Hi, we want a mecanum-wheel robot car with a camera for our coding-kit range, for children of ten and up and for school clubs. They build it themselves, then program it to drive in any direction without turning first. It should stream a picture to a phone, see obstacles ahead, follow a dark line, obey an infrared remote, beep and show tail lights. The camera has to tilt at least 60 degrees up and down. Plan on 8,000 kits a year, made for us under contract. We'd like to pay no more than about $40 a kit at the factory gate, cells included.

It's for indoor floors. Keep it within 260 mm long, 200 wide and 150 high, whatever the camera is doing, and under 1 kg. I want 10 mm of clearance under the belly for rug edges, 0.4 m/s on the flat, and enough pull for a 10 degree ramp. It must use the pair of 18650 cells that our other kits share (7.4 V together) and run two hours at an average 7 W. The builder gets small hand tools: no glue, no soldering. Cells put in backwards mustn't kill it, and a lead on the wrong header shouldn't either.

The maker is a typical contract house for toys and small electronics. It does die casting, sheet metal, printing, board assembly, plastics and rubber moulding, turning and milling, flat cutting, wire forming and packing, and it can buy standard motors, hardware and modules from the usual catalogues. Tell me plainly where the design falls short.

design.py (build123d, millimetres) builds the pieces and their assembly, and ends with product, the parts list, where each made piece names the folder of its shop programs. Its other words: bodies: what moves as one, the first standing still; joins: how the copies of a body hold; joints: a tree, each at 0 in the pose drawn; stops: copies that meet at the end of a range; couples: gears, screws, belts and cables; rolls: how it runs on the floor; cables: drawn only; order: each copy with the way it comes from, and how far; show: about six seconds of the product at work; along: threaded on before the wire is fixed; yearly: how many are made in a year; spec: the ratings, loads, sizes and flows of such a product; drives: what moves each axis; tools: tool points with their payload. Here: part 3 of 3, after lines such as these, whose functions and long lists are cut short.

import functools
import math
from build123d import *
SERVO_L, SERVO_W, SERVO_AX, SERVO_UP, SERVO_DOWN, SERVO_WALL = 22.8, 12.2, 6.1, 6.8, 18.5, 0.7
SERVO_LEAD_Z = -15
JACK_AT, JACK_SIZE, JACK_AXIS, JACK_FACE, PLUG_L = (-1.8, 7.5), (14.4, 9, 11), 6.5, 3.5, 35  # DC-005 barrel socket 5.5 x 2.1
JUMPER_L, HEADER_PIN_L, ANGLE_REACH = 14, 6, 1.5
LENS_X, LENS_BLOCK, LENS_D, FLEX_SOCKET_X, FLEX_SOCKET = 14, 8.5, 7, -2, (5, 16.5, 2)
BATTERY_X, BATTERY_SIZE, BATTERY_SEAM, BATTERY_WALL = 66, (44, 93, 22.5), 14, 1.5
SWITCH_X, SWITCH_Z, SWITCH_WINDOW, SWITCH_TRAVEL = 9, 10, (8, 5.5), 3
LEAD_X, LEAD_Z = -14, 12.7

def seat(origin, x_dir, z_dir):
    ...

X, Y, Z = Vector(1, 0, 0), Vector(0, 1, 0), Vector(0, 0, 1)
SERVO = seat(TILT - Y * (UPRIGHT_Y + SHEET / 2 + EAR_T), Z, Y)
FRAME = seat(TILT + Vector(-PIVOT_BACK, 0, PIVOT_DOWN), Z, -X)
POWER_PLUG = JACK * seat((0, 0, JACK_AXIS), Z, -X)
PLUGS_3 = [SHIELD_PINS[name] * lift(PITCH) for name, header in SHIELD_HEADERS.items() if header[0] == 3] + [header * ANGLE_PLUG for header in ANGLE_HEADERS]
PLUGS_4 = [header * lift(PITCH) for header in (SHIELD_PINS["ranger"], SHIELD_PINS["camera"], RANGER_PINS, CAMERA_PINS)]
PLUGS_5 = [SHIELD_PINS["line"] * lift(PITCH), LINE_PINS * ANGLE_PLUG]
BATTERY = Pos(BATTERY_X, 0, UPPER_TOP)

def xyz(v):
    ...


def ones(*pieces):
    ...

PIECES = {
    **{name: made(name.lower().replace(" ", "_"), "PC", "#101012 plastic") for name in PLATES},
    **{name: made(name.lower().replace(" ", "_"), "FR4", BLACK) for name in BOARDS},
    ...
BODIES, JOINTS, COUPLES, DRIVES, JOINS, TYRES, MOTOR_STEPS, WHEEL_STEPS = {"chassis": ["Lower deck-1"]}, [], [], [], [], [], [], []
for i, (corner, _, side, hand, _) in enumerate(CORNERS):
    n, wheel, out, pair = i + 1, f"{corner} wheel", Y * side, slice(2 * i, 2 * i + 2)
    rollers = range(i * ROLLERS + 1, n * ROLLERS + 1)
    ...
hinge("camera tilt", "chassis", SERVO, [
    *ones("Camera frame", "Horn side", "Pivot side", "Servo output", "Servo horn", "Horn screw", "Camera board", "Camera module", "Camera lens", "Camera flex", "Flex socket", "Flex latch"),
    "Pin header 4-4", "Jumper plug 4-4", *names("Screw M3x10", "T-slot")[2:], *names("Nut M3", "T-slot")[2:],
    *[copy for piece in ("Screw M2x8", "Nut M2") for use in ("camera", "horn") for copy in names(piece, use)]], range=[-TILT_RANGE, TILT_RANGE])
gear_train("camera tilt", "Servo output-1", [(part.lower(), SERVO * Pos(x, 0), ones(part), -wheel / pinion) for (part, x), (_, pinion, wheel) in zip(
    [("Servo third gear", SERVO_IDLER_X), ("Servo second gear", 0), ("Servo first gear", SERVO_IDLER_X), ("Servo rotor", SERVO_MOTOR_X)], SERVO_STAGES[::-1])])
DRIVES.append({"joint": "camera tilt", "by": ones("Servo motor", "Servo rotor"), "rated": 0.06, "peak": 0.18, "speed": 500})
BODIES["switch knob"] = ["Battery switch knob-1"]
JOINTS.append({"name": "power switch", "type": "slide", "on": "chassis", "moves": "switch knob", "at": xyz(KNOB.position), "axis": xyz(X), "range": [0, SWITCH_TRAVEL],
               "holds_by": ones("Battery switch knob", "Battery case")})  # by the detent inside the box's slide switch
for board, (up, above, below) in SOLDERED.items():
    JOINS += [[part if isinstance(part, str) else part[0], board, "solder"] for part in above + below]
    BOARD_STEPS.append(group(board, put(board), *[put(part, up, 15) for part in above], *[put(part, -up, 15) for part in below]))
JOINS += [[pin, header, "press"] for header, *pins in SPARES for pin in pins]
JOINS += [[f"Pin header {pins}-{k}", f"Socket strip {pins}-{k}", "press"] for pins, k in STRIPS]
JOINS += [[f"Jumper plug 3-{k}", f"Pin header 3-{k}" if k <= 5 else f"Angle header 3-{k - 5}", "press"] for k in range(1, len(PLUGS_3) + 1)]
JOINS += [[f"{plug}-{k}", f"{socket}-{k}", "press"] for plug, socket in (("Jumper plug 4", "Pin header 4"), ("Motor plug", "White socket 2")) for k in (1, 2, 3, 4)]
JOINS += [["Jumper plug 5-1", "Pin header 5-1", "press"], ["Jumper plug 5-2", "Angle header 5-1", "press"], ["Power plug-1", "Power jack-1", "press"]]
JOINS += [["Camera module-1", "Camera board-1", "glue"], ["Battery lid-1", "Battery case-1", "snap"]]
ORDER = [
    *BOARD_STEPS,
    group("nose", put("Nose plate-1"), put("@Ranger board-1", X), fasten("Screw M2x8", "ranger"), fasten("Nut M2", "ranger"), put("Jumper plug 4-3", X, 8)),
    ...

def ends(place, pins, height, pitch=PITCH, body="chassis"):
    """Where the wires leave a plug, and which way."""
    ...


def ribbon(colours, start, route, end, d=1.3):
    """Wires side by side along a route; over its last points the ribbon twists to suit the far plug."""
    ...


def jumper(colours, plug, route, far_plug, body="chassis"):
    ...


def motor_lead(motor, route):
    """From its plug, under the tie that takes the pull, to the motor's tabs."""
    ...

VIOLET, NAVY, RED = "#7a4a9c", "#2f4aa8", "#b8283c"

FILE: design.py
# Supply rails
#   VIN   two 18650 cells, 7.4 V (8.4 V full), 5 A with every motor stalled: box switch (the hard stop), twin lead, barrel plug,
#         fuse and a P-channel FET (5 A continuous) against reversed cells on the controller, two header pins to the shield
#   +5V   step-down converter on the shield, 2 A, from the cells only: servo 0.7 A at stall, camera board 0.3 A behind its own diode
#   MODULES  4.7 V, 1 A, through a diode each from +5V and from the controller's 5 V, so also on USB: ranger 15 mA, buzzer 40 mA, lamps 15 mA each, receiver 7 mA, spare headers
#   +3V3  regulator on the shield, from MODULES, 0.6 A: shift register, bridge logic, line sensor
#   The controller and the camera board make their own 3.3 V, and the camera board the sensor's 2.8 V and 1.5 V. Neither USB socket feeds VIN or the servo.
#   Each USB socket has a TVS array on its data pair.
#   Every module header counts ground, supply, signals; those of three and four pins all carry 4.7 to 5 V. The receiver and the ranger divide their signals down for the controller.
# Loads and inputs
#   four wheel motors, 1 A each at stall, duty held to 6 V: a bridge each on the shield (two AO3401A, two AO3400A), red and black pairs on XH plugs,
#   each behind 1.2 ohm (2 W) that limit its stall current and a resettable fuse that holds 0.5 A and opens on a jammed wheel;
#   their directions come from a 74HC595 on IO2, IO5 and IO12, which are read at start-up and so go to no lead,
#   and two 74HC02 keep the two FETs of a half from being on together;
#   their pulses, active low, come from IO19 (front left), IO23 (front right), IO4 (rear left) and IO16 (rear right)
#   servo: pulse from IO25, three-wire ribbon; camera board: serial port on IO26 and IO27, four wires
#   ranger: IO13 and IO14, four wires; line sensor: IO35, IO36 and IO39, five wires
#   receiver: IO34; buzzer: IO33; lamps: IO17 and IO18; three wires each. There are no brakes, encoders or fans.
CABLES = [
    *motor_lead(0, [(-3, -31, 107), (-15, -27, 106), (-29, -20, 98), (-36, -15, 79), (-38, -13, 59), (-35, -14, 46), (-37, -25, 33)]),
    *motor_lead(1, [(-2, -19, 108), (-13, -16, 108), (-28, -10, 98), (-34, -7, 79), (-36, -6, 59), (-30, 4, 44), (-35, 27, 33)]),
    *motor_lead(2, [(16, -29, 107), (27, -29, 104), (35, -29, 96), (37, -24, 79), (37, -22, 59), (38, -18, 42), (42, -26, 34)]),
    *motor_lead(3, [(16, -20, 107), (28, -19, 107), (36, -16, 96), (37, -10, 78), (37, -6, 59), (38, 4, 42), (43, 27, 31)]),
    *ribbon(["#5a3018", "#d8301c", "#f58220"], ends(SERVO * seat((SERVO_AX, 0, SERVO_LEAD_Z), -Y, X), 3, -1.5, 1.2),
            [(-90, -49, 109.5), (-89, -53, 111), (-87, -58, 108), (-83, -58, 88), (-84, -57, 71), (-85, -55, 59), (-88, -50, 50), (-91, -43, 40), (-95, -35, 32), (-96, -24, 29), (-86, -17, 32),
             (-68, -15, 36), (-52, -12, 46), (-48, -10, 60), (-42, -5, 79), (-28, 0, 96), (-15, 6, 107), (-6, 15, 113)], ends(PLUGS_3[0], 3, JUMPER_L), 1.2),
    # The camera's lead is 200 long over its plugs; the slack for its tilt hangs in a loop behind the cradle
    *jumper(["black", RED, VIOLET, "#3558c8"], PLUGS_4[1], [(17, 12, 114), (1, 11, 118), (-24, 9, 118), (-44, 5, 110), (-53, -7, 95), (-57, -8, 84), (-63, -1, 79),
                                                           (-67, 6, 83), (-69, 12, 95), (-73, 12, 113)], PLUGS_4[3], "camera tilt"),
    *jumper(["black", RED, NAVY, "white"], PLUGS_4[0], [(-12, 18, 114), (-22, 16, 111), (-33, 8, 106), (-44, 4, 90), (-48, 0, 75), (-49, -1, 59), (-54, -3, 47), (-72, 0, 39)], PLUGS_4[2]),
    *jumper(["black", RED, NAVY, VIOLET, "white"], PLUGS_5[0], [(11, 25, 115), (-7, 22, 117), (-28, 17, 115), (-39, 13, 101), (-44, 11, 80), (-44, 10, 59), (-45, 6, 44), (-50, 3, 31), (-58, 0, 25)], PLUGS_5[1]),
    *jumper(["black", RED, NAVY], PLUGS_3[1], [(-18, 12, 114), (-28, 8, 110), (-36, 3, 100), (-48, 0, 83), (-55, -6, 72), (-55, -13, 67)], PLUGS_3[5]),
    *jumper(["black", RED, VIOLET], PLUGS_3[2], [(-17, 25, 113), (-28, 24, 112), (-44, 18, 98), (-55, 10, 84), (-58, 7, 73), (-56, 13, 67)], PLUGS_3[6]),
    *jumper(["black", RED, NAVY], PLUGS_3[3], [(21, 32, 114), (21, 41, 112), (18, 41, 96), (23, 35, 79), (34, 23, 68), (37, 13, 59), (41, 5, 49), (54, -15, 49), (62, -20, 52)], PLUGS_3[7]),
    *jumper(["black", RED, NAVY], PLUGS_3[4], [(23, 34, 114), (23, 41, 109), (28, 38, 97), (32, 34, 79), (38, 28, 69), (37, 22, 59), (42, 21, 50), (52, 19, 50), (62, 21, 52)], PLUGS_3[8]),
    *ribbon(["black", "black"], ends(POWER_PLUG, 2, PLUG_L, 1.8),
            [(22, -81, 81), (20, -84, 69), (10, -80, 57), (-8, -74, 49), (-25, -65, 55), (-37, -57, 70), (-25, -52, 77), (-1, -54, 79), (26, -57, 74), (44, -55, 73)],
            ends(BATTERY * seat((LEAD_X, -BATTERY_SIZE[1] / 2, LEAD_Z), X, -Y), 2, -1, 1.8), 1.8),
]

product = {
    "name": "Mecanum wheel camera robot car",
    "yearly": 8000,
    "pieces": PIECES,
    "bodies": BODIES,
    "joins": JOINS,
    "joints": JOINTS,
    "stops": [{"joint": "power switch", "at": end, "between": ones("Battery switch knob", "Battery case")} for end in (0, SWITCH_TRAVEL)],
    "couples": COUPLES,
    "drives": DRIVES,
    "rolls": {"along": [-1, 0, 0], "wheels": TYRES},  # it also slides sideways and spins, when wheels run against each other
    "tools": [{"on": "Camera module-1", "at": xyz((FRAME * Pos(LENS_X, 0, 7)).position), "payload_kg": 0}],
    "cables": CABLES,
    "order": ORDER,
    "show": [{"move": {"roll": 100}, "seconds": 0.8}, {"move": {"camera tilt": 50}, "seconds": 0.6}, {"move": {"camera tilt": -45}, "seconds": 0.8},
             {"move": {"roll": 0, "camera tilt": 0}, "seconds": 1}],
    "spec": {"grams": 800,
             "volts": 7.4, "watts": 7, "run_hours": 2},
}
